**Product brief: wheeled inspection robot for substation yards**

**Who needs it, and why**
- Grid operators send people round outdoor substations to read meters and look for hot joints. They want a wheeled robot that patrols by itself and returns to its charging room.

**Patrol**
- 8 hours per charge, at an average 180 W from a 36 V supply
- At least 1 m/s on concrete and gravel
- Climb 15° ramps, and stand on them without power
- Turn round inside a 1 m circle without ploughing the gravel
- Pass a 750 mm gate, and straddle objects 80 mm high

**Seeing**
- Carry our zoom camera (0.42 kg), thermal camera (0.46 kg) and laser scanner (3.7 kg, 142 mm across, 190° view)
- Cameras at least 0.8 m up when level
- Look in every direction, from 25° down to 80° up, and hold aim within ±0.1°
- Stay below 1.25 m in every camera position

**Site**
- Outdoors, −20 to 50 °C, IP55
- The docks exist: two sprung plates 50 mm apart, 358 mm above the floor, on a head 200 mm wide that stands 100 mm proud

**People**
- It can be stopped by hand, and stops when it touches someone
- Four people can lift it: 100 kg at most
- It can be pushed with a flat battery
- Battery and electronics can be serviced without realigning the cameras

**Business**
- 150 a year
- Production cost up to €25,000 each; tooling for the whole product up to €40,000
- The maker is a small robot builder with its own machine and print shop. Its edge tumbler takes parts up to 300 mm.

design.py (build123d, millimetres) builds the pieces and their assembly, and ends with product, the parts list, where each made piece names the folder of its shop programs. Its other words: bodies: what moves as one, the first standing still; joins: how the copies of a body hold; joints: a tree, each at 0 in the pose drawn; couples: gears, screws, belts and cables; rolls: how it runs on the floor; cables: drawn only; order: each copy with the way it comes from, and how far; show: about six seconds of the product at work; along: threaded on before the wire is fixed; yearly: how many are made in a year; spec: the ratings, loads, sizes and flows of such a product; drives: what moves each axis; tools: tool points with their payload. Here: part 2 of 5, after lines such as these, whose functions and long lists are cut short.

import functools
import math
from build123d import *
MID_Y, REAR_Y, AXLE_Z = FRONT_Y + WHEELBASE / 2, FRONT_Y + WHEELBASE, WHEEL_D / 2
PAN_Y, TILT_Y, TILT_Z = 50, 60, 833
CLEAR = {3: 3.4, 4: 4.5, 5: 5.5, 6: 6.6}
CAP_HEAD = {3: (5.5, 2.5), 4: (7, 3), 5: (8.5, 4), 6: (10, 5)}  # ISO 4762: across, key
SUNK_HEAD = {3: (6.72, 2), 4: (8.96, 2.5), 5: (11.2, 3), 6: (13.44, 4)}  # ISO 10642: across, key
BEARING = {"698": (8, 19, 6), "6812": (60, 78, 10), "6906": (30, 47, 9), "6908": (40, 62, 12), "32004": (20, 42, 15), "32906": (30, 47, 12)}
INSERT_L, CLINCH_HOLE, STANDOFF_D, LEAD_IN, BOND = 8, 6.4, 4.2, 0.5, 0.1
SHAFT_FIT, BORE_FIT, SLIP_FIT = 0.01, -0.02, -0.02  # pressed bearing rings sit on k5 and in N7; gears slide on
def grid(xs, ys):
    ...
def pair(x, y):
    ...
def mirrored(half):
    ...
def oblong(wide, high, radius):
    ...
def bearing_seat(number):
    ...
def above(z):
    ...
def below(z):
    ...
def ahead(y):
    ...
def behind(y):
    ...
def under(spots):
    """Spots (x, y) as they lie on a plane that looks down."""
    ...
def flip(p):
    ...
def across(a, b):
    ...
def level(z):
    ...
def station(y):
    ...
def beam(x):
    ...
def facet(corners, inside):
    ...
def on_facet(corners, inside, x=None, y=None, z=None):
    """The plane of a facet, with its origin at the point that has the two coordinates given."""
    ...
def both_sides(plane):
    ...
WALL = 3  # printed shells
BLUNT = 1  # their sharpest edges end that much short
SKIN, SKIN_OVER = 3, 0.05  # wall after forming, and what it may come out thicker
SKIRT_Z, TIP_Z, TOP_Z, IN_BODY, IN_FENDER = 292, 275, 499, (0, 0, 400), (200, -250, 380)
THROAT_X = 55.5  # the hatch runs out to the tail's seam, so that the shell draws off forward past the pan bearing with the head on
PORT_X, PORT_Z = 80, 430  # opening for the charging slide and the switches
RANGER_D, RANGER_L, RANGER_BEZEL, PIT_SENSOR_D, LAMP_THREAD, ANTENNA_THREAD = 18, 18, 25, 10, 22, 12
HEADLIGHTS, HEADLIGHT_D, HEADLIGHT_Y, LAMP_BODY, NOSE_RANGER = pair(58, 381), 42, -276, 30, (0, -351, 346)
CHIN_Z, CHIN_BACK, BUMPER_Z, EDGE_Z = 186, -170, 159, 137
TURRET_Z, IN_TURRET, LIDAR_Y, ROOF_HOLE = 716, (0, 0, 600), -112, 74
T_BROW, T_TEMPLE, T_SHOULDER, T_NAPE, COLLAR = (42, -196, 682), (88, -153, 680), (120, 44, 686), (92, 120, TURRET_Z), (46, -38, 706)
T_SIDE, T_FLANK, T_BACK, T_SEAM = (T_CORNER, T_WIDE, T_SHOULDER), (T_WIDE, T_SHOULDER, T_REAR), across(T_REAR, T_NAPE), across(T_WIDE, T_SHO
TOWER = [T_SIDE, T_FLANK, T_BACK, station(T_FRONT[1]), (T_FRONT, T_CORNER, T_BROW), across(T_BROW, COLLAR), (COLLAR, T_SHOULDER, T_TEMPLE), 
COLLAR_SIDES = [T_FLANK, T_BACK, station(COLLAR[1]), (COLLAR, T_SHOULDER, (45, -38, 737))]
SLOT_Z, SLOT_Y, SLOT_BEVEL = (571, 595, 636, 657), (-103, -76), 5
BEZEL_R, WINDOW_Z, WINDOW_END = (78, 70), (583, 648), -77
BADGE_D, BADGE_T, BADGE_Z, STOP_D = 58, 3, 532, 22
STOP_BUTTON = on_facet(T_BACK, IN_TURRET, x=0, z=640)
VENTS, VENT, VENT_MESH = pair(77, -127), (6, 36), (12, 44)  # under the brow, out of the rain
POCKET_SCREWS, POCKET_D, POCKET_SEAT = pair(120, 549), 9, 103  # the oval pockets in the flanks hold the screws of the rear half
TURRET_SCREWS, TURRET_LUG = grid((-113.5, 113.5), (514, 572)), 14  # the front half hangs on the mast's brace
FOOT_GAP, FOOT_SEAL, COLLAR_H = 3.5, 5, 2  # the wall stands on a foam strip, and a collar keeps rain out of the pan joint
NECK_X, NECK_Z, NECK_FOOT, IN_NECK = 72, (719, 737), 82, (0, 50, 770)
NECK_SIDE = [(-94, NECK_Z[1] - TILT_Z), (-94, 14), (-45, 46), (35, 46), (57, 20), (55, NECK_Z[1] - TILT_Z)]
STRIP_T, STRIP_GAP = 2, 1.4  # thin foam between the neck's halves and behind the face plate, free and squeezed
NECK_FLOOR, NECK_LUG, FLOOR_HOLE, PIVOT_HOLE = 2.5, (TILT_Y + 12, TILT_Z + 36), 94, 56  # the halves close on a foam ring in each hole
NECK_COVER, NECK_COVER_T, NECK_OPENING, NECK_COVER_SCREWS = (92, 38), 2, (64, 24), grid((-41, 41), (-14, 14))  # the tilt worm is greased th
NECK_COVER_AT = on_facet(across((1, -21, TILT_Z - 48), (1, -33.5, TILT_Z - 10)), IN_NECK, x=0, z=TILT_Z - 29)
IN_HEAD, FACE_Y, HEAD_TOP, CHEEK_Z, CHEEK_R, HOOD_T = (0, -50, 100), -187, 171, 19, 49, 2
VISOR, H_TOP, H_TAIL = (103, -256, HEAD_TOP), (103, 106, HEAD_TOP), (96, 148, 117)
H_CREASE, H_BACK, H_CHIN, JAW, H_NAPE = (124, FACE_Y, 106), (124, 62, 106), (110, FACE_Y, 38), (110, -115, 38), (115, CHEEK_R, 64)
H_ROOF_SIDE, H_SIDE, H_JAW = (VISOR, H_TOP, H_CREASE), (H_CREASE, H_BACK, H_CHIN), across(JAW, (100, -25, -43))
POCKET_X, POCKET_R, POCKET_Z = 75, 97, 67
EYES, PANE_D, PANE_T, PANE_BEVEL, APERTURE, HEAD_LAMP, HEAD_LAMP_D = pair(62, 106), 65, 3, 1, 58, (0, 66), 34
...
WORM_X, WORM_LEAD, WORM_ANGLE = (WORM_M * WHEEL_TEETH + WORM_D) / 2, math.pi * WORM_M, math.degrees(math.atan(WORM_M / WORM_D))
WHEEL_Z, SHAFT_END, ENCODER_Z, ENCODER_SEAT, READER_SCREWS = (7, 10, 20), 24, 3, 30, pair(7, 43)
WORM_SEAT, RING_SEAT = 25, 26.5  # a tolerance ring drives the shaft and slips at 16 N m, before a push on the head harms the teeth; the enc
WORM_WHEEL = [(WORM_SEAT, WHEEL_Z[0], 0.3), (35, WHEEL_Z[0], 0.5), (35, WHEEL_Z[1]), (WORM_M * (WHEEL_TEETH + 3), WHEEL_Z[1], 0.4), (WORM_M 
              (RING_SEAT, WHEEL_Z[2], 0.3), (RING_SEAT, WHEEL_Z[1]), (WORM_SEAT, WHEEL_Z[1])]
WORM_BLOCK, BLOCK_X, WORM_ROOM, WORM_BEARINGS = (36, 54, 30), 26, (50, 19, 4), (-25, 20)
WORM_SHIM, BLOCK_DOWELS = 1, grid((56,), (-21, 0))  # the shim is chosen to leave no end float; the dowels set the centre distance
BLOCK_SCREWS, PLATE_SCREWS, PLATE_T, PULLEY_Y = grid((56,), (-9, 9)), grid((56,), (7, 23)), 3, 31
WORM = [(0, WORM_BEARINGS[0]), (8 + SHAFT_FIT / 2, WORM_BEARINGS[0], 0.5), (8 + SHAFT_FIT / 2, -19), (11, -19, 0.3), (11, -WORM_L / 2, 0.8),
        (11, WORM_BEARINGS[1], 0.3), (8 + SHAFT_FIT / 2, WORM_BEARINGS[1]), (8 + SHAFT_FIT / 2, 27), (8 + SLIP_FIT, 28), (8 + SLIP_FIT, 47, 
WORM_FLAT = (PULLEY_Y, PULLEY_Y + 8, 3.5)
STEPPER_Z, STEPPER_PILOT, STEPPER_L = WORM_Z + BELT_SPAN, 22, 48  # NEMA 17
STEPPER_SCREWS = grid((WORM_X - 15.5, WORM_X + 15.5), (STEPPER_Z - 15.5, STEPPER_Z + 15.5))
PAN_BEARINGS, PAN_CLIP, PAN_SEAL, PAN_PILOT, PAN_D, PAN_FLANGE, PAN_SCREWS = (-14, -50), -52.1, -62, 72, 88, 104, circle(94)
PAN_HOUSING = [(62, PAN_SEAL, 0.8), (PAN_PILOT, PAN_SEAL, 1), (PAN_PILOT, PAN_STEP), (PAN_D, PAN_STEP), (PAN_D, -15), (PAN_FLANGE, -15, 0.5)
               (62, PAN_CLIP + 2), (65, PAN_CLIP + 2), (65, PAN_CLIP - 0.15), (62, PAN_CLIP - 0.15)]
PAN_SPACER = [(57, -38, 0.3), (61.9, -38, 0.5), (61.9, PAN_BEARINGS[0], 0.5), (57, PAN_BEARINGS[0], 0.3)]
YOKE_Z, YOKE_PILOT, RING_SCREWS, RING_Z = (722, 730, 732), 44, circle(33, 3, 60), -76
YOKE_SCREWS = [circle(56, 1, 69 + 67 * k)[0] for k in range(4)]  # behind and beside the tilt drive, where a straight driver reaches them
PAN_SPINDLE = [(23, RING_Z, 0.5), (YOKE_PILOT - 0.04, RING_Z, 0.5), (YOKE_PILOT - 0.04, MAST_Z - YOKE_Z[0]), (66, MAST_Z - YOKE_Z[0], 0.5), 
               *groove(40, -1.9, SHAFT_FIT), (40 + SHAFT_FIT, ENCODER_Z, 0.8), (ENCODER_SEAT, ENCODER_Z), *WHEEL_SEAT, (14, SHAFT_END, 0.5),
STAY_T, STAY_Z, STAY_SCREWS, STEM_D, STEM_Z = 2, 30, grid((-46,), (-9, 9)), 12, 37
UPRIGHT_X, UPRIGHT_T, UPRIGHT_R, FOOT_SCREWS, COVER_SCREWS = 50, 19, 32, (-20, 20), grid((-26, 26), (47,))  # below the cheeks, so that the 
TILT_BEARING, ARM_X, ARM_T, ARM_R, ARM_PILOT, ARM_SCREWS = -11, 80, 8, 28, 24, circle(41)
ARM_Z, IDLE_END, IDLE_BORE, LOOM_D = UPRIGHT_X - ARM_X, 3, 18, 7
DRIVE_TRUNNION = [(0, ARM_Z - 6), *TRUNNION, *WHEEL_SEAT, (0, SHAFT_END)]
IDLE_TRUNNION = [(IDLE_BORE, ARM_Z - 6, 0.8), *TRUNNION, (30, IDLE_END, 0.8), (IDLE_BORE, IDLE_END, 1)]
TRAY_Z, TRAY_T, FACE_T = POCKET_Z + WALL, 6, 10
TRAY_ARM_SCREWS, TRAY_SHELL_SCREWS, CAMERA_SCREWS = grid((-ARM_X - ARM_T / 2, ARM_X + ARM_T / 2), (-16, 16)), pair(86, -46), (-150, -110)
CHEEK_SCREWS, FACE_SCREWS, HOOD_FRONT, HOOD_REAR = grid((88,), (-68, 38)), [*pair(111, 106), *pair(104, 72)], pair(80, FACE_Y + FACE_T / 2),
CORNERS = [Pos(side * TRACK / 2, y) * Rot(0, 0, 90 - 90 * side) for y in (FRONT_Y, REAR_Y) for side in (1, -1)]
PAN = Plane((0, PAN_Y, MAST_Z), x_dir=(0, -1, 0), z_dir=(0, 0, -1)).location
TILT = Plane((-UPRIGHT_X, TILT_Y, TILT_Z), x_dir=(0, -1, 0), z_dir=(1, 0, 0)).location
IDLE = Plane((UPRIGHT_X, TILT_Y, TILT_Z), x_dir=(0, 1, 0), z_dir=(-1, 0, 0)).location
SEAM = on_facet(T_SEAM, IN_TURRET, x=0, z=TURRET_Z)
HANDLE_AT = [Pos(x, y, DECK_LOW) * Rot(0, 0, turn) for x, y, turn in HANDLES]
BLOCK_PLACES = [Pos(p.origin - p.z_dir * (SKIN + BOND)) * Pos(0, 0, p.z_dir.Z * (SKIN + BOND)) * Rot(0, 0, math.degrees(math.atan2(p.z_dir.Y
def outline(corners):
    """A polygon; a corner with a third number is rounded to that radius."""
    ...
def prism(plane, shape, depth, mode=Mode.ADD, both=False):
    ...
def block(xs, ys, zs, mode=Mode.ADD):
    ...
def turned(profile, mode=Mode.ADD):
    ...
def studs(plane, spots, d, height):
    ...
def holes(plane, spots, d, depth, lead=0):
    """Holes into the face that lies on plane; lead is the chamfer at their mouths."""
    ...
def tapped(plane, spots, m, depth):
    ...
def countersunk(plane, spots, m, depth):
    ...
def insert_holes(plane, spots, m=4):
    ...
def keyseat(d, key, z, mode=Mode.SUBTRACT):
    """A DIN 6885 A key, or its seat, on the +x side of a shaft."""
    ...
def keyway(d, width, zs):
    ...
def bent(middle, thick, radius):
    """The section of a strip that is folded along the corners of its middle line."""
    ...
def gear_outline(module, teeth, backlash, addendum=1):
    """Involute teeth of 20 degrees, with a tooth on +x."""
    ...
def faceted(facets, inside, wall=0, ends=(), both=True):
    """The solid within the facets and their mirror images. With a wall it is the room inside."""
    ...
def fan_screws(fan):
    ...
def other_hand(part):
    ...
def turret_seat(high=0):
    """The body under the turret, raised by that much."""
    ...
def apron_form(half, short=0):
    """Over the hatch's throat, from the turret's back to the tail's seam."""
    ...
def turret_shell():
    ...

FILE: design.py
def make_turret_front():
    radius, edge = (WINDOW_Z[1] - WINDOW_Z[0]) / 2, -STRIP_GAP / 2
    with BuildPart() as cover:
        add(turret_shell())
        split(bisect_by=SEAM.offset(edge), keep=Keep.BOTTOM)
        with BuildSketch(Plane.YZ):
            with Locations((WINDOW_END - 75, sum(WINDOW_Z) / 2)):
                SlotOverall(150, 2 * radius)
        extrude(amount=BEZEL_R[0] + 1, both=True, mode=Mode.SUBTRACT)
        with BuildSketch(above(SLOT_Z[3])), Locations(*VENTS):
            SlotOverall(*VENT[::-1], rotation=90)
        extrude(amount=WALL, mode=Mode.SUBTRACT)
        with BuildPart(mode=Mode.PRIVATE) as laps:  # a tongue and three lugs on each side reach into the rear half
            add(faceted([T_SIDE, T_FLANK], IN_TURRET, 1, [level(TOP_Z + 6), level(T_SHOULDER[2] - 16)]))
            split(bisect_by=SEAM.offset(-10), keep=Keep.TOP)
            split(bisect_by=SEAM.offset(8), keep=Keep.BOTTOM)
            add(faceted([T_SIDE, T_FLANK], IN_TURRET, 2 * WALL), mode=Mode.SUBTRACT)
            for x, z in TURRET_SCREWS + POCKET_SCREWS:
                prism(above(z - TURRET_LUG / 2), [(math.copysign(u, x), y) for u, y in ((abs(x) - 6, BRACE_Y), (abs(x) - 6, BRACE_Y - 14), (135, 35), (150, 35), (150, BRACE_Y))], TURRET_LUG)
            add(faceted([T_SIDE, T_FLANK], IN_TURRET, 1), mode=Mode.INTERSECT)
            add(faceted([], IN_TURRET).split(SEAM.offset(edge)) - faceted([T_SIDE, T_FLANK], IN_TURRET, WALL + 0.4), mode=Mode.SUBTRACT)
        add(laps.part)
        insert_holes(behind(BRACE_Y), TURRET_SCREWS + POCKET_SCREWS)
    return cover.part


def make_turret_rear():
    with BuildPart() as cover:
        add(turret_shell())
        split(bisect_by=SEAM.offset(STRIP_GAP / 2), keep=Keep.TOP)
        with BuildPart():  # an apron covers the hatch's throat, and its lip meets the tail's seal
            add(apron_form(THROAT_X + FOOT_SEAL) & turret_seat(FOOT_GAP + WALL))
            add([turret_seat(FOOT_GAP), faceted(TOWER, IN_TURRET, 1)], mode=Mode.SUBTRACT)
            add((apron_form(THROAT_X - 0.5) - apron_form(THROAT_X, WALL)) & (turret_seat(FOOT_GAP + 1) - turret_seat(-SKIN)))
        with BuildPart():  # bosses round the pockets
            studs(behind(BRACE_Y), POCKET_SCREWS, POCKET_D + 5, 60)
            add(faceted(TOWER, IN_TURRET, 1), mode=Mode.INTERSECT)
            block((-116, 116), (POCKET_SEAT + 44, 200), (TOP_Z, TURRET_Z), Mode.SUBTRACT)
        holes(ahead(POCKET_SEAT), POCKET_SCREWS, POCKET_D, 60)
        holes(behind(POCKET_SEAT), POCKET_SCREWS, CLEAR[4], POCKET_SEAT - BRACE_Y)
        holes(STOP_BUTTON.offset(1), [(0, 0)], STOP_D + 0.4, WALL + 2)
    return cover.part


def make_badge():
    with BuildPart() as badge:
        studs(Plane.XY, [(0, 0)], BADGE_D, BADGE_T)
    return badge.part


# ================================================================ neck
def neck_form(wall=0):
    side = [(1, TILT_Y + y, TILT_Z + z) for y, z in NECK_SIDE]
    barrel = [across(a, b) for a, b in zip(side[1:], side[2:])]
    bottom = level(NECK_Z[0] + min(wall, NECK_FLOOR))
    with BuildPart() as form:
        with BuildSketch(Plane.YZ):
            with Locations((TILT_Y, TILT_Z)):
                Circle(-NECK_SIDE[0][0] - wall)
                Rectangle(2 * (NECK_FOOT - wall), TILT_Z - NECK_Z[0], align=(Align.CENTER, Align.MAX))
        extrude(amount=NECK_X - wall, both=True)
        add(faceted([*barrel, ((56, -19, NECK_Z[1]), (NECK_X, -2, NECK_Z[1]), (NECK_X, -28, TILT_Z + 7))], IN_NECK, wall, [level(NECK_Z[1] - 1 - wall)]), mode=Mode.INTERSECT)
        add(faceted([*COLLAR_SIDES, level(NECK_Z[1])], (0, 50, 728), wall, [bottom]))
    return form.part


@functools.cache
def neck_shell():
    with BuildPart() as shell:
        add(neck_form())
        add(neck_form(WALL), mode=Mode.SUBTRACT)
        for frame in (TILT, IDLE):
            side = Plane(frame * below(UPRIGHT_X - NECK_X).location)
            holes(side, [(0, 0)], PIVOT_HOLE, WALL)
            countersunk(side, under(COVER_SCREWS), 3, WALL)
        holes(above(NECK_Z[0] + NECK_FLOOR), [(0, PAN_Y)], FLOOR_HOLE, NECK_FLOOR)
    return shell.part


def neck_lug():
    """Under the crown, for the screw that draws the halves together"""
    with BuildPart() as lug:
        block((-6, 6), (TILT_Y - 14, TILT_Y + 60), (NECK_LUG[1] - 6, NECK_LUG[1] + 20))
        add(neck_form(1), mode=Mode.INTERSECT)
    return lug.part


def make_neck_front():
    with BuildPart() as cover:
        add([neck_shell(), neck_lug()])
        split(bisect_by=ahead(TILT_Y - STRIP_GAP / 2))
        insert_holes(behind(TILT_Y - STRIP_GAP / 2), [(0, NECK_LUG[1])])
        (wide, high), seat = NECK_COVER, NECK_COVER_AT.offset(-NECK_COVER_T)
        with BuildPart():  # the frame behind the cover
            prism(seat.offset(-7), oblong(wide + 6, high + 6, 4), 9)
            add(neck_form(1), mode=Mode.INTERSECT)
        prism(seat.offset(-STRIP_GAP), oblong(wide + 1, high + 1, 3.5), 10, Mode.SUBTRACT)
        studs(seat.offset(-STRIP_GAP), NECK_COVER_SCREWS, 8, STRIP_GAP)
        prism(seat, oblong(*NECK_OPENING, 4), 10, Mode.SUBTRACT, both=True)
        holes(seat, NECK_COVER_SCREWS, 4, 5.5)
    return cover.part


def make_neck_cover():
    with BuildPart() as cover:
        prism(below(0), oblong(*NECK_COVER, 3), NECK_COVER_T)
        holes(Plane.XY, NECK_COVER_SCREWS, CLEAR[3], NECK_COVER_T)
    return cover.part


def make_neck_rear():
    seat, spot = NECK_LUG[0], [(0, NECK_LUG[1])]
    with BuildPart() as cover:
        add([neck_shell(), neck_lug()])
        split(bisect_by=behind(TILT_Y + STRIP_GAP / 2))
        studs(ahead(TILT_Y + STRIP_GAP / 2), spot, 9, STRIP_GAP)
        holes(ahead(seat), spot, 8, 50)
        holes(behind(seat), spot, CLEAR[4], 20)
    return cover.part


# ================================================================ head
HOOD_GAP = HOOD_T + 0.2


@functools.cache
def head_form(wall=0):
    front, hood = station(FACE_Y - wall), faceted([H_ROOF_SIDE], IN_HEAD, HOOD_GAP + wall)
    with BuildPart() as form:
        add(faceted([H_SIDE, across(H_BACK, H_NAPE), level(H_CHIN[2])], IN_HEAD, wall, [front, level(H_CREASE[2] + 20)]))
        add(faceted([H_SIDE, H_JAW, station(CHEEK_R), level(CHEEK_Z)], (0, 0, 40), wall, [level(H_NAPE[2] + 10)]))
        add(faceted([H_SIDE, (H_TOP, H_BACK, H_TAIL), across(H_TOP, H_TAIL), across(H_BACK, H_TAIL), level(HEAD_TOP)], (0, 0, 140), wall, [front, level(H_CREASE[2] + wall), station(H_TAIL[1] - BLUNT)]))
        add(faceted([H_ROOF_SIDE], IN_HEAD, wall), mode=Mode.INTERSECT)
        with BuildPart(mode=Mode.SUBTRACT):  # the seat of the hood
            add(faceted([across(H_TOP, H_BACK), level(H_CREASE[2] - 1 - wall)], (0, 0, 140), -0.5 - 0.5 * wall))
            add(hood & faceted([level(HEAD_TOP - HOOD_T)], IN_HEAD, wall), mode=Mode.SUBTRACT)
        with BuildPart(mode=Mode.SUBTRACT):  # the air's way under the hood's skirts
            add(faceted([station(AIR_WAY[0]), level(AIR_WAY[1])], (0, 0, 140), -wall) & faceted([across(H_TOP, H_BACK)], (0, 0, 140), 8 - wall))
            add(faceted([H_ROOF_SIDE], IN_HEAD, HOOD_GAP + HOOD_AIR + wall), mode=Mode.SUBTRACT)
        with BuildPart(mode=Mode.SUBTRACT):  # the pocket for the neck
            with BuildSketch(Plane.YZ):
                Circle(POCKET_R + wall)
                with Locations((0, POCKET_Z + wall)):
                    Rectangle(300, 200, align=(Align.CENTER, Align.MAX), mode=Mode.INTERSECT)
            extrude(amount=POCKET_X + wall, both=True)
    return form.part


def face_outline(gap):
    """The face plate's edge, that far inside the walls of the shell."""
    with BuildPart() as room:
        add(faceted([H_SIDE, level(H_CHIN[2])], IN_HEAD, WALL + gap, [level(HEAD_TOP - HOOD_T), station(FACE_Y), station(0)]))
        add(faceted([H_ROOF_SIDE], IN_HEAD, HOOD_GAP + WALL + gap), mode=Mode.INTERSECT)
    corners = {(round(v.X, 1), round(v.Z, 1)) for v in room.vertices() if v.X > 0}
    return mirrored(sorted(corners, key=lambda c: c[1]))


def make_head_shell():
    rim, seat, (fan, fan_t, _, filter_t) = HEAD_TOP - HOOD_T, FACE_Y + FACE_T + STRIP_GAP, HEAD_FAN
    well, fan_seat = fan + 5, HEAD_WELL.offset(-fan_t - filter_t)
    with BuildPart() as shell:
        add(head_form())
        add(head_form(WALL), mode=Mode.SUBTRACT)
        block((-130, 130), (FACE_Y, seat), (rim - WALL, HEAD_TOP), Mode.SUBTRACT)
        block((-130, 130), (seat, HOOD_REAR[0][1] - 10), (LEDGE_Z, HEAD_TOP), Mode.SUBTRACT)
        split(bisect_by=below(rim))
        for x in (-1, 1):  # the hood's bends
            block((x * (H_TOP[0] - 7), x * 130), (FACE_Y, H_TOP[1] + 0.5), (rim - WALL, HEAD_TOP), Mode.SUBTRACT)
        with BuildPart(mode=Mode.PRIVATE) as ribs:  # the frame behind the face plate, the ledge under the lid, wells and bosses
            block((-130, 130), (seat, seat + 5), (H_CHIN[2], LEDGE_Z))
            prism(ahead(seat + 5), mirrored([(86, 46), (104, 100), (104, 125), (93, LEDGE_Z - 4)]), 5, Mode.SUBTRACT)
            studs(ahead(seat), FACE_SCREWS, 7, STRIP_GAP)
            block((-130, 130), (seat, H_TAIL[1]), (LEDGE_Z - WALL, LEDGE_Z))
            prism(below(LEDGE_Z), under(LID_OPENING), WALL, Mode.SUBTRACT)
            studs(below(LID_Z), under(LID_SCREWS), 9, INSERT_L + 4)
            block((-130, 130), (H_TOP[1] - 4, H_TAIL[1]), (LEDGE_Z, rim - WALL))
            prism(fan_seat.offset(-WALL), oblong(well + 2 * WALL, well + 2 * WALL, 7), fan_t + filter_t + WALL)
            block((-well / 2 - WALL, well / 2 + WALL), (HEAD_WELL.origin.Y + fan / 2, H_TAIL[1]), (H_CREASE[2], LEDGE_Z - 15))
            studs(fan_seat.offset(-INSERT_L), fan_screws(HEAD_FAN), 9, INSERT_L)
            for x, y in TRAY_SHELL_SCREWS:
                block((math.copysign(POCKET_X, x), x + math.copysign(7, x)), (y - 7, y + 7), (CHEEK_Z, TRAY_Z))
                block((math.copysign(POCKET_X, x), math.copysign(130, x)), (-WELL[1] - WALL, WELL[1] + WALL), (CHEEK_Z, WELL_Z))
            for x, y in HOOD_REAR:
                block((x - 7, x + 7), (y - 7, y + 7), (H_CREASE[2], rim))
            add(head_form(1), mode=Mode.INTERSECT)
        add(ribs.part)
        for x in (-1, 1):  # ways for the arms and the cable
            block((x * (POCKET_X + WALL), x * WELL[0]), (-WELL[1], WELL[1]), (CHEEK_Z, WELL_Z), Mode.SUBTRACT)
            holes(above(CHEEK_Z + WALL), [(x * u, v) for u, v in CHEEK_SCREWS], CLEAR[4], WALL)
        holes(Plane.YZ.offset(ARM_X), [(0, 0)], 54, 2 * ARM_X)
        holes(ahead(seat - STRIP_GAP), FACE_SCREWS, CLEAR[3], 5 + STRIP_GAP)
        insert_holes(above(TRAY_Z), TRAY_SHELL_SCREWS)
        insert_holes(above(rim), HOOD_REAR)
        insert_holes(above(LID_Z), LID_SCREWS)
        prism(fan_seat.offset(-BOND), oblong(well, well, 4), fan_t + filter_t + 1, Mode.SUBTRACT)  # the fan stands on the inserts
        holes(fan_seat, [(0, 0)], fan - 4, WALL)
        holes(fan_seat, fan_screws(HEAD_FAN), 5, INSERT_L)
        with BuildSketch(above(H_CHIN[2])), Locations(HEAD_OUTLET), GridLocations(HEAD_PITCH, 0, HEAD_SLOTS, 1):
            SlotOverall(*HEAD_SLOT, rotation=90)
        extrude(amount=WALL, mode=Mode.SUBTRACT)
    return shell.part


def make_head_lid():
    with BuildPart() as lid:
        prism(Plane.XY, LID, LID_T)
        holes(above(LID_T), LID_SCREWS, CLEAR[4], LID_T)
    return lid.part


def cheek_form(wall=0):
    with BuildPart() as form:
        with BuildSketch(Plane.YZ):  # round about the tilt axis, to clear the neck
            Circle(CHEEK_R - wall)
            Rectangle(CHEEK_R - wall, 40, align=(Align.MIN, Align.MIN))
            jaw = facet(H_JAW, (0, 0, 0)).z_dir * (CHEEK_R - wall)
            Polygon((0, 0), (jaw.Y, jaw.Z), (jaw.Y + 3 * jaw.Z, jaw.Z - 3 * jaw.Y), (0, 80), align=None)
        extrude(amount=130)
        add(faceted([beam(POCKET_X), ((106, 0, CHEEK_Z), (106, 1, CHEEK_Z), (100, 0, -CHEEK_R))], (90, 0, 0), wall, [level(CHEEK_Z + wall)], both=False), mode=Mode.INTERSECT)
    return form.part


@functools.cache
def make_cheek():
    with BuildPart() as cheek:
        add(cheek_form())
        add(cheek_form(WALL), mode=Mode.SUBTRACT)
        with BuildPart(mode=Mode.PRIVATE) as lugs:
            for x, y in CHEEK_SCREWS:
                block((x - 6, 130), (y - 6, y + 10), (CHEEK_Z - 13, CHEEK_Z))
            add(cheek_form(1), mode=Mode.INTERSECT)
        add(lugs.part)
        prism(Plane.YZ.offset(POCKET_X), [(-ARM_R - 2, CHEEK_Z), (-ARM_R - 2, -ARM_R - 2, ARM_R), (ARM_R + 2, -ARM_R - 2, ARM_R), (ARM_R + 2, CHEEK_Z)], WALL, Mode.SUBTRACT)
        insert_holes(above(CHEEK_Z), CHEEK_SCREWS)
    return cheek.part


def make_right_cheek():
    with BuildPart() as cheek:
        add(other_hand(make_cheek()))
    return cheek.part


def make_hood():
    side = facet(H_ROOF_SIDE, IN_HEAD)
    middle = side.offset(-HOOD_T / 2)
    top, edge = on_facet([middle.origin, middle.origin + middle.x_dir, middle.origin + middle.y_dir], IN_HEAD, y=0, z=HEAD_TOP - HOOD_T / 2).origin, Vector(H_CREASE) - side.z_dir * (HOOD_T / 2)
    with BuildPart() as hood:
        prism(ahead(H_TOP[1]), bent(mirrored([(edge.X, edge.Z), (top.X, top.Z)]), HOOD_T, 2.5), H_TOP[1] - VISOR[1])
        for plane, hand in zip(both_sides(side), (lambda p: p, flip)):
            for high, low, step in ((VISOR, H_CREASE, False), (H_TOP, H_BACK, True)):
                high, low, square = (Vector(hand(p)) for p in (high, low, (low[0], high[1], low[2])))
                corners = [plane.to_local_coords(p) for p in (*[high + (low - high) * 0.06] * step, low, square, high + (square - high) * 0.06)]
                prism(plane, [(c.X, c.Y) for c in corners], HOOD_T + 1, Mode.SUBTRACT, both=True)
        holes(above(HEAD_TOP), HOOD_FRONT + HOOD_REAR, CLEAR[4], HOOD_T)
    return hood.part


def make_face_plate():
    """Its z runs forward from the back face."""
    front, top = above(FACE_T), Plane((0, HEAD_TOP - HOOD_T, FACE_T / 2), x_dir=(1, 0, 0), z_dir=(0, 1, 0))
    with BuildPart() as plate:
        prism(Plane.XY, face_outline(0.3), FACE_T)
        holes(front, EYES, PANE_D + 0.2, PANE_T, PANE_BEVEL)
        holes(front, EYES, APERTURE, FACE_T)
        holes(front, [HEAD_LAMP], LAMP_BODY + 0.2, FACE_T)
        holes(front, [WIPER], 12, FACE_T)  # M12 x 1 for the wiper motor
        tapped(below(0), under(FACE_SCREWS), 3, 6.5)
        tapped(top, [(x, 0) for x, _ in HOOD_FRONT], 4, 8)
    return plate.part


def make_wiper_hub():
    with BuildPart() as hub:
        prism(Plane.XY, [(-10, -10, 4), (20, -7, 3), (20, 7, 3), (-10, 10, 4)], WIPER_T)
        holes(above(WIPER_T), [(0, 0)], WIPER_SHAFT, WIPER_T)
        holes(Plane((-10, 0, WIPER_T / 2), z_dir=(-1, 0, 0)), [(0, 0)], 3, 10)
        tapped(above(WIPER_T), LEAF_SCREWS, 3, 7)
    return hub.part


def make_wiper_arm():
    """A leaf spring, cranked down from the hub to the blade's saddle."""
    high, low = WIPER_T + LEAF_T / 2, SADDLE + LEAF_T / 2
    with BuildPart() as arm:
        prism(Plane.XZ, bent([(4, high), (23, high), (45, low), (BLADE_X + 5, low)], LEAF_T, 2), LEAF_W / 2, both=True)
        holes(above(WIPER_T + LEAF_T), [*LEAF_SCREWS, (BLADE_X, 0)], CLEAR[3], WIPER_T)
    return arm.part


def make_head_arm():
    """Its y runs up from the tilt axis."""
    with BuildPart() as arm:
        with BuildSketch():
            Circle(ARM_R)
            Rectangle(2 * ARM_R, TRAY_Z, align=(Align.CENTER, Align.MIN))
        extrude(amount=ARM_T)
        holes(above(ARM_T), [(0, 0)], ARM_PILOT, ARM_T)
        holes(above(ARM_T), ARM_SCREWS, CLEAR[4], ARM_T)
        tapped(Plane((0, TRAY_Z, ARM_T / 2), x_dir=(1, 0, 0), z_dir=(0, 1, 0)), [(y, 0) for _, y in TRAY_ARM_SCREWS[:2]], 4, 10)
    return arm.part


def make_camera_tray():
    with BuildPart() as tray:
        prism(Plane.XY, mirrored([(22, -112, 4), (22, -168, 3), (92, -168, 3), (92, -30, 2), (89, -26, 2), (89, 28, 3)]), TRAY_T)
        prism(Plane.XY, mirrored([(56, -44, 8), (56, 12, 8)]), TRAY_T, Mode.SUBTRACT)
        holes(above(TRAY_T), [*TRAY_ARM_SCREWS, *TRAY_SHELL_SCREWS, *grid([x for x, _ in EYES], CAMERA_SCREWS)], CLEAR[4], TRAY_T)
    return tray.part


# ================================================================ chassis
def unit_screws(size):
    long, wide, _ = size
    return pair(long / 2 + EAR / 2, 0) if long > wide else grid((0,), (-wide / 2 - EAR / 2, wide / 2 + EAR / 2))


def in_plan(places, spots):
    return [tuple((place * Pos(*spot)).position)[:2] for place in places for spot in spots]


UNIT_SCREWS = [(x + u, y + v) for size, places in (COMPUTER, SERVO_DRIVE, CONTACTOR, CONVERTER, NETWORK_BOX) for x, y in places for u, v in unit_screws(size)]
HANDLE_SCREWS = in_plan(HANDLE_AT, pair(HANDLE[0] / 2, 0))
BODY_SCREWS = in_plan(BLOCK_PLACES, [(-BLOCK_HOLE, 0)])

def make_deck():
    top, side, leads = above(DECK_Z), BATTERY[0] / 2 + 1, BATTERY_PLUG[0] / 2
    with BuildPart() as deck:
        prism(above(DECK_LOW), DECK, DECK_T)
        with BuildSketch(above(DECK_LOW)):  # for the battery and its leads
            with Locations((0, MID_Y)):
                RectangleRounded(2 * side, 2 * CRADLE_Y + 16, 8)
            with Locations((-side, BATTERY_SOCKET[0])):
                RectangleRounded(2 * BATTERY_PLUG[2], 2 * leads, 10)
        extrude(amount=DECK_T, mode=Mode.SUBTRACT)
        holes(top, in_plan(CORNERS, [(0, 0)]), CASE_PILOT + 0.3, DECK_T)
        holes(top, FANS, FAN[0] - 4, DECK_T)
        holes(top, [*in_plan(CORNERS, CASE_SCREWS), *MAST_SCREWS, *GUIDE_SCREWS], CLEAR[5], DECK_T)
        holes(top, BODY_SCREWS, CLEAR[6], DECK_T)
        countersunk(top, HANDLE_SCREWS, 6, DECK_T)
        holes(top, NOSE_SCREWS, CLEAR[4], DECK_T)
        holes(top, BRACKET_SCREWS, 6, DECK_T)
        holes(top, [*CRADLE_SCREWS, *STRAP_SCREWS, *PANEL_SCREWS, *BULKHEAD_SCREWS, *ANCHOR_SCREWS], 5, DECK_T)
        holes(top, [*UNIT_SCREWS, *CHIN_SCREWS, *in_plan([Pos(*spot) for spot in FANS], fan_screws(FAN))], 4, DECK_T)
        holes(top, BOARD_SCREWS, STANDOFF_D, DECK_T)
        holes(top, [EDGE_CABLE], GROMMET_HOLE, DECK_T)
    return deck.part


def make_bulkhead():
    half, wall = BULKHEAD_T / 2, ahead(BULKHEAD_Y - BULKHEAD_T / 2)
    with BuildPart() as bulkhead:
        prism(Plane.YZ, bent([(DECK_CORNERS[0][1], DECK_Z + half), (BULKHEAD_Y, DECK_Z + half), (BULKHEAD_Y, DECK_Z + 10)], BULKHEAD_T, 2.5), BULKHEAD_FOOT, both=True)
        prism(wall.offset(-BULKHEAD_T), BULKHEAD, BULKHEAD_T)
        holes(wall, LEAD_WAYS, GROMMET_HOLE, BULKHEAD_T)
        holes(wall, DISTRIBUTORS, 12.4, BULKHEAD_T)
        with BuildSketch(wall), Locations((0, OUTLET_Z)), GridLocations(*OUTLET_PITCH, *OUTLET_SLOTS):
            SlotOverall(*OUTLET_SLOT)
        extrude(amount=-BULKHEAD_T, mode=Mode.SUBTRACT)
        holes(above(DECK_Z + BULKHEAD_T), NOSE_SCREWS, CLEAR[4], BULKHEAD_T)
        holes(above(DECK_Z + BULKHEAD_T), BULKHEAD_SCREWS, CLEAR[5], BULKHEAD_T)
    return bulkhead.part


def belly_form(wall=0, top=DECK_LOW - BELLY_GAP):
    (x1, y1), (x2, y2) = BELLY_PLAN
    corners = [Vector(x, MID_Y + y, BELLY_Z) for x, y in ((-x2, -y2), (x2, -y2), (x1, -y1), (x1, y1), (x2, y2), (-x2, y2))]
    leans = [math.tan(math.radians(lean)) for lean in (BELLY_END_LEAN, BELLY_LEAN, BELLY_LEAN, BELLY_LEAN, BELLY_END_LEAN)]
    walls = [(a, b, a + (b - a).cross(Vector(0, 0, 1)).normalized() * lean + Vector(0, 0, 1)) for a, b, lean in zip(corners, corners[1:], leans)]
    with BuildPart() as form:
        add(faceted([*walls, level(BELLY_Z)], (0, MID_Y, 250), wall, [level(top + 20)]))
        fillet([edge for edge in form.edges() if edge.center().Z < top], 7 - wall)
        split(bisect_by=below(top))
    return form.part


def make_belly_pan():
    with BuildPart() as pan:
        add(belly_form())
        add(belly_form(BELLY_WALL, DECK_LOW + 5), mode=Mode.SUBTRACT)
        holes(above(BELLY_Z + BELLY_WALL), BELLY_STUDS, CLEAR[4], BELLY_WALL)
    return pan.part


def hat(end, leg, foot, crown):
    return [(MID_Y + y, z) for y, z in mirrored([(end, foot), (leg, foot), (leg, crown)])]


def make_battery_cradle():
    """Hangs under the deck, and lets the battery down once the belly pan is off."""
    with BuildPart() as cradle:
        prism(Plane.YZ, bent(hat(CRADLE_END, CRADLE_Y + CRADLE_T / 2, DECK_LOW - CRADLE_T / 2, BATTERY_Z - CRADLE_T / 2), CRADLE_T, 4), CRADLE_W / 2, both=True)
        holes(above(DECK_LOW), CRADLE_SCREWS, CLEAR[5], CRADLE_T)
        holes(above(BATTERY_Z), BELLY_STUDS, 4, CRADLE_T)
    return cradle.part


STRAP, STRAP_R = hat(CRADLE_END, CRADLE_Y + STRAP_T / 2, DECK_Z + STRAP_T / 2, BATTERY_Z + BATTERY[2] + PAD_T + STRAP_T / 2), 3


def make_battery_strap():
    with BuildPart() as strap:
        prism(Plane.YZ, bent(STRAP, STRAP_T, STRAP_R), STRAP_W / 2, both=True)
        holes(above(DECK_Z + STRAP_T), STRAP_SCREWS, CLEAR[5], STRAP_T)
    return strap.part


def make_mast_leg():
    high, half, radius = MAST_Z - DECK_Z, LEG_T / 2, 4
    with BuildPart() as leg:
        prism(Plane.XZ, bent([(LEG_FLANGE, half), (half, half), (half, high - half), (LEG_FLANGE, high - half)], LEG_T, radius), LEG_W / 2 - 10, both=True)
        prism(above(10), bent([(LEG_FLANGE, half - LEG_W / 2), (half, half - LEG_W / 2), (half, LEG_W / 2 - half), (LEG_FLANGE, LEG_W / 2 - half)], LEG_T, radius), high - 20)
        holes(above(high), LEG_HOLES, CLINCH_HOLE, high)
        holes(ahead(-LEG_W / 2), [(x - LEG_X, z - DECK_Z) for x, z in BRACE_SCREWS if x > 0], CLEAR[5], LEG_W)  # in both flanges, so that it serves either side
    return leg.part


def make_mast_brace():
    """Its ears carry the turret's front half; the bosses of the rear half pass through the notches."""
    (_, z), tip, top = POCKET_SCREWS[0], TURRET_SCREWS[-1][0] + 5.5, TURRET_SCREWS[-1][1] + TURRET_LUG / 2
    notch = [(tip, z - 9, 2), (tip - 9, z - 9, 3), (tip - 9, z + 9, 3), (tip, z + 9, 2)]
    with BuildPart() as brace:
        prism(behind(BRACE_Y), mirrored([(tip, BRACE_Z[0], 3), *notch, (tip, top, 3), (LEG_X + 20, top, 3), (LEG_X, BRACE_Z[1], 3)]), BRACE_T)
        holes(ahead(BRACE_Y), BRACE_SCREWS, CLEAR[5], BRACE_T)
        holes(ahead(BRACE_Y), TURRET_SCREWS, CLEAR[4], BRACE_T)
    return brace.part


def make_mast_top():
    half, wide, top = MAST_T / 2, LEG_X + LEG_FLANGE, above(MAST_Z + MAST_T)
    with BuildPart() as plate:
        prism(Plane.YZ, bent([(MAST_FRONT + half, 534), (MAST_FRONT + half, MAST_Z + half), (0, MAST_Z + half)], MAST_T, 7), 65, both=True)
        prism(above(MAST_Z), mirrored([(65, -10), (wide, PAN_Y - 30, 5), (wide, PAN_Y + 28, 5), (60, PAN_Y + 54, 5)]), MAST_T)
        holes(top, [(0, PAN_Y)], PAN_PILOT, MAST_T)
        holes(top, MAST_SCREWS + in_plan([PAN], BLOCK_SCREWS), CLEAR[5], MAST_T)
        countersunk(below(MAST_Z), under(in_plan([PAN], PAN_SCREWS)), 5, MAST_T)
        holes(top, in_plan([PAN], READER_SCREWS), 3, MAST_T)
        holes(top, in_plan([PAN], STAY_SCREWS + BLOCK_DOWELS), 4, MAST_T)
        holes(ahead(MAST_FRONT), LIDAR_SCREWS, CLEAR[6], MAST_T)
    return plate.part


def make_bumper_bracket():
    """Narrow where it stands in the chin, and wide where it is screwed."""
    half, (rear, front), bend = BRACKET_T / 2, BRACKET_ENDS, BRACKET_T / 2 + BRACKET_R + 2
    top, neck, foot = BRACKET_TOP / 2, BRACKET_W / 2, BRACKET_FOOT / 2
    with BuildPart() as bracket:
        prism(Plane.YZ, bent([(rear, DECK_LOW - half), (BRACKET_Y, DECK_LOW - half), (BRACKET_Y, BUMPER_Z - half), (front, BUMPER_Z - half)], BRACKET_T, BRACKET_R), foot, both=True)
        plan = [(foot, front, 5), (foot, front + 24, 5), (neck, BRACKET_Y - bend - 3, 5), (neck, BRACKET_Y + bend), (top, BRACKET_Y + bend + 8, 5), (top, rear, 5)]
        prism(above(EDGE_Z), mirrored(plan), DECK_Z - EDGE_Z, Mode.INTERSECT)
        holes(above(DECK_LOW), BRACKET_SCREWS, CLEAR[6], BRACKET_T)
        holes(above(BUMPER_Z), BUMPER_SCREWS, CLEAR[6], BRACKET_T)
    return bracket.part


def sleeve_outline(gap=0):
    return oblong(SLEEVE[0] + 2 * gap, SLEEVE[1] + 2 * gap, max(SLEEVE_R + gap, 1))


def make_rear_panel():
    half, middle = PANEL_T / 2, PANEL.offset(-PANEL_T / 2)
    wall = [tuple(middle.origin + middle.y_dir * ((z - middle.origin.Z) / middle.y_dir.Z))[1:] for z in (DECK_Z + half, PORT_Z + 11)]
    with BuildPart() as panel:
        prism(Plane.YZ, bent([(PANEL_FOOT, DECK_Z + half), *wall], PANEL_T, 4), PANEL_X, both=True)
        prism(middle, sleeve_outline(1.5), PANEL_T, Mode.SUBTRACT, both=True)
        for x, thread in FITTINGS.values():
            holes(PANEL, [(x, SWITCH_ROW)], thread + 0.4, PANEL_T)
        holes(PANEL, TAIL_RANGERS, RANGER_D + 0.25, PANEL_T)
        holes(PANEL, TAIL_SCREWS, TAIL_STANDOFF, PANEL_T)
        holes(above(DECK_Z + PANEL_T), PANEL_SCREWS, CLEAR[5], PANEL_T)
    return panel.part


def make_guide_block():
    """Its z runs rearward along the slide."""
    (wide, deep), foot = GUIDE, SLIDE_Z - DECK_Z
    with BuildPart() as guide:
        block((-wide / 2, wide / 2), (-foot, foot), (0, deep))
        prism(Plane.XY, sleeve_outline(SLEEVE_PLAY), deep, Mode.SUBTRACT)
        tapped(Plane((0, -foot, deep / 2), x_dir=(1, 0, 0), z_dir=(0, -1, 0)), [(x, 0) for x, _ in GUIDE_SCREWS], 5, 17)
    return guide.part


def make_slide_sleeve():
    with BuildPart() as sleeve:
        prism(Plane.XY, sleeve_outline(), SLEEVE[2])
        prism(Plane.XY, sleeve_outline(-SLEEVE_WALL), SLEEVE[2], Mode.SUBTRACT)
    return sleeve.part


def make_contact_carrier():
    """Plugs the sleeve's end."""
    with BuildPart() as carrier:
        prism(Plane.XY, sleeve_outline(-SLEEVE_WALL - BOND), CARRIER_PLUG)
        prism(above(CARRIER_PLUG), sleeve_outline(), CARRIER_T - CARRIER_PLUG)
        holes(above(CARRIER_T), [(0, 0)], CLEAR[5], CARRIER_T)
        holes(above(CARRIER_T), pair(CONTACT_X, 0), CLEAR[6], CARRIER_T)
    return carrier.part


def make_actuator_bracket():
    half, wide, face = ANCHOR_T / 2, ANCHOR_SCREWS[0][0] + 8, behind(ACTUATOR_Y)
    with BuildPart() as bracket:
        prism(Plane.YZ, bent([(ANCHOR_SCREWS[0][1] + 8, DECK_Z + half), (ACTUATOR_Y - half, DECK_Z + half), (ACTUATOR_Y - half, DECK_Z + 14)], ANCHOR_T, 5), wide, both=True)
        prism(face.offset(-ANCHOR_T), mirrored([(wide, DECK_Z + 14), (12, SLIDE_Z + 14, 6)]), ANCHOR_T)
        holes(face, [(0, SLIDE_Z)], ACTUATOR_STUD + 1, ANCHOR_T)  # leaves the actuator room to line up with the sleeve
        holes(above(DECK_Z + ANCHOR_T), ANCHOR_SCREWS, CLEAR[5], ANCHOR_T)
    return bracket.part


def make_contact():
    with BuildPart() as contact:
        turned(CONTACT)
    return contact.part


def circuit_board(size, spots):
    with BuildPart() as board:
        prism(Plane.XY, oblong(*size, 2), BOARD_T)
        holes(above(BOARD_T), spots, 3.2, BOARD_T)
    return board.part


def make_power_board():
    return circuit_board(POWER_BOARD, POWER_HOLES)


def make_pan_tilt_board():
    return circuit_board(HEAD_BOARD, HEAD_BOARD_HOLES)


# ================================================================ steering and wheels
def make_fork():
    leg, half = Plane.YZ.offset(FORK_X), FORK_T / 2
    with BuildPart() as fork:
        prism(Plane.XZ, bent([(0, FORK_Z - half), (FORK_X - half, FORK_Z - half), (FORK_X - half, AXLE_Z)], FORK_T, FORK_R), FORK_W / 2, both=True)
        studs(above(FORK_Z - FORK_T), [(0, 0)], FORK_W - 20, FORK_T)
        prism(above(FORK_Z - FORK_T), [(-10, -FORK_W / 2), (32, -FORK_W / 2, 26), (32, FORK_W / 2, 26), (-10, FORK_W / 2)], FORK_T)
        studs(leg.offset(-FORK_T), [(0, AXLE_Z)], FORK_EYE, FORK_T)
        holes(leg, [(0, AXLE_Z)], FORK_HOLE, FORK_T)
        holes(leg, [(x, AXLE_Z + y) for x, y in AXLE_SCREWS], CLEAR[6], FORK_T)
        holes(leg, [(P_CLIP_HX, CLIP_Z)], 5, FORK_T)
        holes(above(FORK_Z), [(0, 0)], 20, FORK_T)
        countersunk(below(FORK_Z - FORK_T), FORK_SCREWS, 6, FORK_T)
    return fork.part


def make_kingpin():
    with BuildPart() as kingpin:
        turned(KINGPIN)
        keyseat(GEAR_SEAT, GEAR_KEY, GEAR_KEY_Z)
        block((-30, 0), (-CABLE_SLOT[0] / 2, CABLE_SLOT[0] / 2), (FORK_Z - 5, FORK_Z + CABLE_SLOT[1]), Mode.SUBTRACT)
        tapped(below(FORK_Z), FORK_SCREWS, 6, 14)
    return kingpin.part


def make_steering_housing():
    with BuildPart() as housing:
        prism(above(DECK_Z), CASE, COVER_Z - DECK_Z)
        studs(above(SEAL_Z), [(0, 0)], CASE_PILOT, DECK_Z - SEAL_Z)
        holes(below(SEAL_Z), [(0, 0)], bearing_seat("32906"), GEAR_HUB_Z - SEAL_Z, LEAD_IN)
        holes(above(COVER_Z), [(0, 0)], 42, COVER_Z - GEAR_HUB_Z)
        holes(above(COVER_Z), [(0, 0)], GEAR_ROOM, COVER_Z - GEAR_Z[0] + 2)
        holes(above(COVER_Z), [(STEER_X, 0)], PINION_ROOM, COVER_Z - PINION_Z[0] + 4)
        with BuildSketch(above(STOP_Z)):
            SlotArc(Edge.make_circle(STOP_R, start_angle=-STOP_SLOT[1], end_angle=STOP_SLOT[1]), STOP_SLOT[0])
        extrude(amount=COVER_Z - STOP_Z, mode=Mode.SUBTRACT)
        holes(above(COVER_Z), CASE_SCREWS, CLEAR[5], COVER_Z - DECK_Z)
        holes(above(COVER_Z), CASE_DOWELS, DOWEL_D, DOWEL_L / 2 + 2, 0.3)
    return housing.part


def make_steering_cover():
    top = above(COVER_TOP)
    with BuildPart() as cover:
        prism(above(COVER_Z), CASE, COVER_TOP - COVER_Z)
        holes(top, [(0, 0)], bearing_seat("32004"), COVER_TOP - UPPER_Z, LEAD_IN)
        holes(top, [(0, 0)], 37, COVER_TOP - COVER_Z)
        holes(top, [(STEER_X, 0)], 44, COVER_TOP - STEER_MOTOR_Z)
        holes(above(STEER_MOTOR_Z), [(STEER_X, 0)], STEER_PILOT, STEER_MOTOR_Z - COVER_Z, 0.3)
        holes(top, CASE_SCREWS, 5, COVER_TOP - COVER_Z)
        holes(top, CASE_DOWELS, DOWEL_D + 0.03, COVER_TOP - COVER_Z)
        countersunk(below(COVER_Z), STEER_MOTOR_SCREWS, 4, STEER_MOTOR_Z - COVER_Z)
    return cover.part


def spur_gear(profile, teeth, bore, key):
    with BuildPart() as gear:
        turned(profile)
        with BuildPart(mode=Mode.INTERSECT):
            prism(above(GEAR_HUB_Z - 1), gear_outline(GEAR_M, teeth, BACKLASH), 40)
        keyway(bore, key, (GEAR_HUB_Z - 1, COVER_TOP))
    return gear.part


def make_steering_gear():
    with BuildPart() as gear:
        add(spur_gear(STEERING_GEAR, GEAR_TEETH, GEAR_SEAT, GEAR_KEY[0]))
        holes(above(GEAR_Z[1]), [(STOP_R, 0)], STOP_PIN[0], GEAR_Z[1] - GEAR_Z[0])
    return gear.part


def make_steering_pinion():
    return spur_gear(STEERING_PINION, PINION_TEETH, PINION_BORE, PINION_KEY[0])


def make_stub_axle():
    with BuildPart() as axle:
        turned(STUB_AXLE)
        holes(above(-36), AXLE_SCREWS, 6, FORK_T)
        countersunk(above(20), GEARBOX_SCREWS, 5, 20 - GEARBOX_Z)
    return axle.part


def wheel_windows():
    """The openings between the spokes, drafted both ways from the middle of the web."""
    middle = above(sum(WEB_Z) / 2)
    with BuildSketch() as window:
        Circle(WINDOW_R[1])
        Circle(WINDOW_R[0], mode=Mode.SUBTRACT)
        for k in range(SPOKES // 2):
            Rectangle(2 * WINDOW_R[1] + 2, SPOKE_W, rotation=k * 360 / SPOKES, mode=Mode.SUBTRACT)
        fillet(window.vertices(), 9)
    with BuildPart() as windows:
        extrude(middle * window.sketch, amount=(WEB_Z[1] - WEB_Z[0]) / 2 + 4, both=True, taper=-3)
    return windows.part


def make_wheel():
    with BuildPart() as wheel:
        turned(WHEEL)
        add(wheel_windows(), mode=Mode.SUBTRACT)
        tapped(above(HUB_Z[1]), FLANGE_SCREWS, 4, 10)
    return wheel.part


def make_wheel_spacer():
    with BuildPart() as spacer:
        turned(WHEEL_SPACER)
    return spacer.part


def make_drive_flange():
    with BuildPart() as flange:
        turned(DRIVE_FLANGE)
        room, floor = FLANGE_ROOM  # for the stub axle's end
        turned([(FLANGE_HUB, FLANGE_HUB_Z), (room, FLANGE_HUB_Z), (room, floor), (FLANGE_HUB, floor)], Mode.SUBTRACT)
        keyway(WHEEL_SHAFT, WHEEL_KEY[0], (FLANGE_HUB_Z, CAP_Z))
        countersunk(above(FLANGE_TOP), FLANGE_SCREWS, 4, FLANGE_TOP - HUB_Z[1])
    return flange.part


def make_hub_cap():
    with BuildPart() as cap:
        turned(HUB_CAP)
    return cap.part


# ================================================================ pan and tilt
def make_pan_housing():
    with BuildPart() as housing:
        turned(PAN_HOUSING)
        holes(above(-MAST_T), PAN_SCREWS, 5, 10)
    return housing.part


def make_pan_spacer():
    with BuildPart() as spacer:
        turned(PAN_SPACER)
    return spacer.part


def make_pan_spindle():
    with BuildPart() as spindle:
        turned(PAN_SPINDLE)
        holes(below(MAST_Z - YOKE_Z[0]), under(YOKE_SCREWS), 4, 8)
        tapped(below(RING_Z), RING_SCREWS, 3, 7)
    return spindle.part


def make_slip_ring_stay():
    half, leg = STAY_T / 2, STAY_SCREWS[0][0] + 11
    with BuildPart() as stay:
        prism(Plane.XZ, bent([(leg - 19, half), (leg, half), (leg, STAY_Z), (14, STAY_Z)], STAY_T, 2.5), 16, both=True)
        holes(above(STAY_T), STAY_SCREWS, CLEAR[4], STAY_T)
        holes(above(STAY_Z + half), [(0, 0)], STEM_D + 1, STAY_T)
    return stay.part


def make_yoke_base():
    low, seat, top = YOKE_Z
    half = UPRIGHT_X + UPRIGHT_T - 0.5
    with BuildPart() as base:
        prism(above(low), mirrored([(half, PAN_Y - FLOOR_HOLE / 2 - 3, 6), (half, PAN_Y + FLOOR_HOLE / 2 + 3, 6)]), top - low)
        for x in (-1, 1):  # the uprights stand against these steps
            block((x * UPRIGHT_X, x * half), (0, 100), (seat, top), Mode.SUBTRACT)
        holes(below(low), [(0, -PAN_Y)], YOKE_PILOT, top - low, LEAD_IN)
        countersunk(above(top), in_plan([PAN], YOKE_SCREWS), 4, top - low)
        countersunk(below(low), under(in_plan([TILT, IDLE], [(x, 0, -UPRIGHT_T / 2) for x in FOOT_SCREWS])), 5, seat - low)
    return base.part


def upright(front):
    """Its y runs down from the tilt axis, and its z inward from the inner face."""
    foot, outer = TILT_Z - YOKE_Z[1], below(-UPRIGHT_T)
    with BuildPart() as piece:
        prism(above(-UPRIGHT_T), [(-UPRIGHT_R, foot), (-UPRIGHT_R, -UPRIGHT_R, UPRIGHT_R - 2), *front], UPRIGHT_T)
        holes(outer, [(0, 0)], bearing_seat("6906"), UPRIGHT_T - 2, LEAD_IN)
        holes(outer, [(0, 0)], 42, UPRIGHT_T)
        tapped(outer, under(COVER_SCREWS), 3, 7)
        tapped(Plane((0, foot, -UPRIGHT_T / 2), x_dir=(1, 0, 0), z_dir=(0, 1, 0)), [(x, 0) for x in FOOT_SCREWS], 5, 10)
    return piece.part


def make_idle_upright():
    return upright([(UPRIGHT_R, -UPRIGHT_R, UPRIGHT_R - 2), (UPRIGHT_R, TILT_Z - YOKE_Z[1])])


def make_drive_upright():
    with BuildPart() as piece:
        add(upright([(36, -UPRIGHT_R, 10), (65, -27, 6), (65, 18, 6), (36, TILT_Z - YOKE_Z[1])]))
        holes(below(-UPRIGHT_T), under(BLOCK_SCREWS), CLEAR[5], UPRIGHT_T)
        holes(below(-UPRIGHT_T), under(BLOCK_SCREWS), 10, UPRIGHT_T - 10)
        holes(above(0), BLOCK_DOWELS, DOWEL_D, UPRIGHT_T)
        holes(above(0), READER_SCREWS, 3, UPRIGHT_T)
    return piece.part


def make_drive_trunnion():
    with BuildPart() as trunnion:
        turned(DRIVE_TRUNNION)
        holes(below(ARM_Z), ARM_SCREWS, 4, 6)
    return trunnion.part


def make_idle_trunnion():
    with BuildPart() as trunnion:
        turned(IDLE_TRUNNION)
        holes(below(ARM_Z), ARM_SCREWS, 4, 6)
    return trunnion.part


def make_worm_block():
    long, wide, high = WORM_BLOCK
    end = Plane((0, wide / 2, 0), x_dir=(-1, 0, 0), z_dir=(0, 1, 0))
    with BuildPart() as piece:
        block((BLOCK_X, BLOCK_X + long), (-wide / 2, wide / 2), (0, high))
        prism(above(0), [(0, -WORM_ROOM[1]), (WORM_ROOM[0], -WORM_ROOM[1], 4.5), (WORM_ROOM[0], WORM_ROOM[1], 4.5), (0, WORM_ROOM[1])], high, Mode.SUBTRACT)
        holes(end, [(-WORM_X, WORM_Z)], BEARING["698"][1], wide / 2 - WORM_BEARINGS[0], LEAD_IN)
        holes(end, [(-WORM_X, WORM_Z)], 16, wide)
        tapped(end, [(-x, z) for x, z in PLATE_SCREWS], 4, 8.5)
        tapped(below(0), BLOCK_SCREWS, 5, 12.5)
        holes(below(0), under(BLOCK_DOWELS), DOWEL_D + 0.03, 9, 0.3)
    return piece.part


def make_motor_plate():
    """Its y runs from the worm to the motor; the slots tighten the belt."""
    with BuildPart() as plate:
        with BuildSketch():
            add(outline([(BLOCK_X - 1, 1, 2), (BLOCK_X + WORM_BLOCK[0], 1, 2), (BLOCK_X + WORM_BLOCK[0], STEPPER_Z + 23, 3), (WORM_X - 22, STEPPER_Z + 23, 3), (WORM_X - 22, STEPPER_Z - 24, 3), (BLOCK_X - 1, 30, 3)]))
            with Locations(*STEPPER_SCREWS):
                SlotCenterToCenter(3, CLEAR[3], rotation=90, mode=Mode.SUBTRACT)
            with Locations((WORM_X, STEPPER_Z)):
                SlotCenterToCenter(3, STEPPER_PILOT + 0.4, rotation=90, mode=Mode.SUBTRACT)
        extrude(amount=PLATE_T)
        holes(above(PLATE_T), [(WORM_X, WORM_Z)], 16, PLATE_T)
        holes(above(PLATE_T), PLATE_SCREWS, CLEAR[4], PLATE_T)
    return plate.part


def worm_groove():
    """Radius and half width of the groove at its root and past its mouth."""
    return [(r, WORM_LEAD / 4 + WORM_PLAY / 2 + (r - WORM_D / 2) * math.tan(math.radians(20))) for r in (WORM_D / 2 - 1.25 * WORM_M, WORM_D / 2 + 1.2 * WORM_M)]


def make_worm():
    (root, narrow), (mouth, wide) = worm_groove()
    turns = math.ceil(WORM_L / 2 / WORM_LEAD) + 1
    with BuildPart(mode=Mode.PRIVATE) as turn:
        sweep(Plane.XZ * outline([(root, -narrow), (mouth, -wide), (mouth, wide), (root, narrow)]), Edge.make_helix(WORM_LEAD, WORM_LEAD, WORM_D / 2), is_frenet=True)
    with BuildPart() as worm:
        turned(WORM)
        for k in range(-turns, turns):
            add(turn.part.moved(Pos(0, 0, (k + 0.5 + WORM_TURN / 360) * WORM_LEAD)), mode=Mode.SUBTRACT)
        block((WORM_FLAT[2], 5), (-5, 5), WORM_FLAT[:2], Mode.SUBTRACT)
    return worm.part


# ================================================================ bought parts
def solid_of(*profiles):
    with BuildPart() as piece:
        for profile in profiles:
            turned(profile)
    return piece.part


def socket(z, key, depth):
    with BuildSketch() as hexagon:
        RegularPolygon(key / 2, 6, major_radius=False)
    prism(below(z), hexagon.sketch, depth, Mode.SUBTRACT)

def make_cap_screw(m, length):
    with BuildPart() as screw:
        turned([(0, -length), (m, -length, 0.12 * m), (m, 0), (CAP_HEAD[m][0], 0), (CAP_HEAD[m][0], m, 0.08 * m), (0, m)])
        socket(m, CAP_HEAD[m][1], 0.55 * m)
    return screw.part


def make_countersunk_screw(m, length):
    with BuildPart() as screw:
        turned([(0, -length), (m, -length, 0.1 * m), (m, (m - SUNK_HEAD[m][0]) / 2), (SUNK_HEAD[m][0], 0), (0, 0)])
        socket(0, SUNK_HEAD[m][1], 0.4 * m)
    return screw.part


def make_button_screw(m, length):
    with BuildPart() as screw:
        turned([(0, -length), (m, -length, 0.12 * m), (m, 0), (1.9 * m, 0), (1.9 * m, 0.09 * m), (1.5 * m, 0.36 * m), (0.8 * m, 0.55 * m), (0, 0.55 * m)])
        socket(0.55 * m, SUNK_HEAD[m][1], 0.3 * m)
    return screw.part


def make_set_screw(m, length):
    with BuildPart() as screw:
        turned([(0, -length), (m, -length, 0.12 * m), (m, 0), (0, 0)])
        socket(0, m / 2, length / 2.6)
    return screw.part


def make_nut(m, flats, high):
    with BuildPart() as nut:
        with BuildSketch():
            RegularPolygon(flats / 2, 6, major_radius=False)
            Circle(m / 2, mode=Mode.SUBTRACT)
        extrude(amount=high)
    return nut.part


def make_sleeve(bore, d, start, end):
    return solid_of([(bore, start), (d, start), (d, end), (bore, end)])


def make_clinch_nut():
    return solid_of([(5, -0.9), (CLINCH_HOLE, -0.9), (CLINCH_HOLE, 0), (8.7, 0), (8.7, 2), (5, 2)])


def make_lock_nut(m, flats, hexagon, high):
    with BuildPart() as nut:
        add(make_nut(m, flats, hexagon))
        turned([(m, hexagon), (0.94 * flats, hexagon), (0.94 * flats, high, 0.5), (m, high)])
    return nut.part


def make_stud():
    return solid_of([(0, 0), (4, 0), (4, 12, 0.48), (0, 12)])


def make_worm_wheel():
    """Throated to wrap the worm; between their hollow tips and roots the flanks are drawn as helical ones"""
    twist = math.degrees(math.tan(math.radians(WORM_ANGLE)) / (WORM_M * WHEEL_TEETH / 2))  # a millimetre
    start = WHEEL_Z[0] - 1
    teeth = gear_outline(WORM_M, WHEEL_TEETH, WORM_PLAY, 1.6).moved(Location((0, 0, start), (0, 0, twist * (start - WORM_Z))))
    with BuildPart() as wheel:
        turned(WORM_WHEEL)
        with Locations((0, 0, WORM_Z)):
            Torus(WORM_X, WORM_D / 2 - WORM_M, mode=Mode.SUBTRACT)
        add(Solid.extrude_linear_with_rotation(teeth, (0, 0, start), (0, 0, 20), twist * 20), mode=Mode.INTERSECT)
        with BuildSketch(Plane.XZ), Locations((WORM_X, WORM_Z)):
            Rectangle(WORM_D + 6, WHEEL_Z[2] - WHEEL_Z[1])
            Rectangle(WORM_D + 6, WORM_D, align=(Align.MAX, Align.CENTER), mode=Mode.INTERSECT)
            Circle(WORM_D / 2 + 1.2 * WORM_M, mode=Mode.SUBTRACT)
        revolve(axis=Axis.Z)
    return wheel.part


def make_tolerance_ring():
    """A corrugated spring strip; its waves are drawn as a plain sleeve"""
    return make_sleeve(WORM_SEAT + SLIP_FIT - 0.04, RING_SEAT + 0.04, WHEEL_Z[1], WHEEL_Z[2])


P_CLIP_D = 6  # diameter of the cable, pipe or hose that it holds
P_CLIP_W = 12  # width of the steel band
P_CLIP_T = 0.8  # thickness of the band
P_CLIP_LINER = 1.5  # thickness of the rubber under the band
P_CLIP_BEND = 1.5  # inner radius of the upper leg's bend
P_CLIP_HOLE = 5.3  # screw hole
P_CLIP_HX = 11.5  # from the bundle's axis to the screw
P_CLIP_END = 17.5  # from the bundle's axis to the legs' end
P_CLIP_RUN = 4.0  # straight rubber on the lower leg
P_CLIP_ARC = 275  # how far the rubber goes round the loop
P_CLIP_WIDE = 14.4  # width over the rubber


def make_p_clip_band():
    r, b = P_CLIP_D / 2 + P_CLIP_LINER + P_CLIP_T / 2, P_CLIP_BEND + P_CLIP_T / 2  # to the middle of the band: the loop, the upper leg's bend
    zl, zu = r + P_CLIP_T / 2, 1.5 * P_CLIP_T + 0.2
    fall = math.asin((zl - zu - b) / (r + b))
    xb = (r + b) * math.cos(fall)
    deg = math.degrees(fall)
    with BuildPart() as band:
        with BuildLine(Plane.XZ) as path:
            Line((P_CLIP_END, P_CLIP_T / 2), (0, P_CLIP_T / 2))
            CenterArc((0, zl), r, -90, -270 - deg)
            CenterArc((xb, zu + b), b, 180 - deg, 90 + deg)
            Line((xb, zu), (P_CLIP_END, zu))
        with BuildSketch(Plane(origin=(P_CLIP_END, 0, P_CLIP_T / 2), x_dir=(0, 1, 0), z_dir=(-1, 0, 0))):
            Rectangle(P_CLIP_W, P_CLIP_T)
        sweep(path=path.line)
        with Locations((P_CLIP_HX, 0)):
            Cylinder(P_CLIP_HOLE / 2, 10, mode=Mode.SUBTRACT)
        fillet(band.edges().filter_by(Axis.Z).group_by(Axis.X)[-1], 0.4 * P_CLIP_W)  # the legs' rounded ends
    return band.part


def make_p_clip_liner():
    r = P_CLIP_D / 2 + P_CLIP_LINER  # the band's inside
    zl = r + P_CLIP_T
    with BuildPart() as liner:
        with BuildSketch(Plane.YZ) as channel:  # a channel that grips the band's edges
            with Locations((0, (P_CLIP_T + P_CLIP_LINER - 0.8) / 2)):
                Rectangle(P_CLIP_WIDE, P_CLIP_T + P_CLIP_LINER + 0.8)
            with Locations((0, P_CLIP_T / 2)):
                Rectangle(P_CLIP_W + 0.1, P_CLIP_T + 0.1, mode=Mode.SUBTRACT)
            with Locations((0, -0.5)):
                Rectangle(P_CLIP_W - 4, 1.2, mode=Mode.SUBTRACT)
        extrude(amount=P_CLIP_RUN)
        revolve(channel.sketch, axis=Axis((0, 0, zl), (0, 1, 0)), revolution_arc=P_CLIP_ARC)
        split(bisect_by=Plane.XY)  # the screw presses the lips flat on the face below
    return liner.part
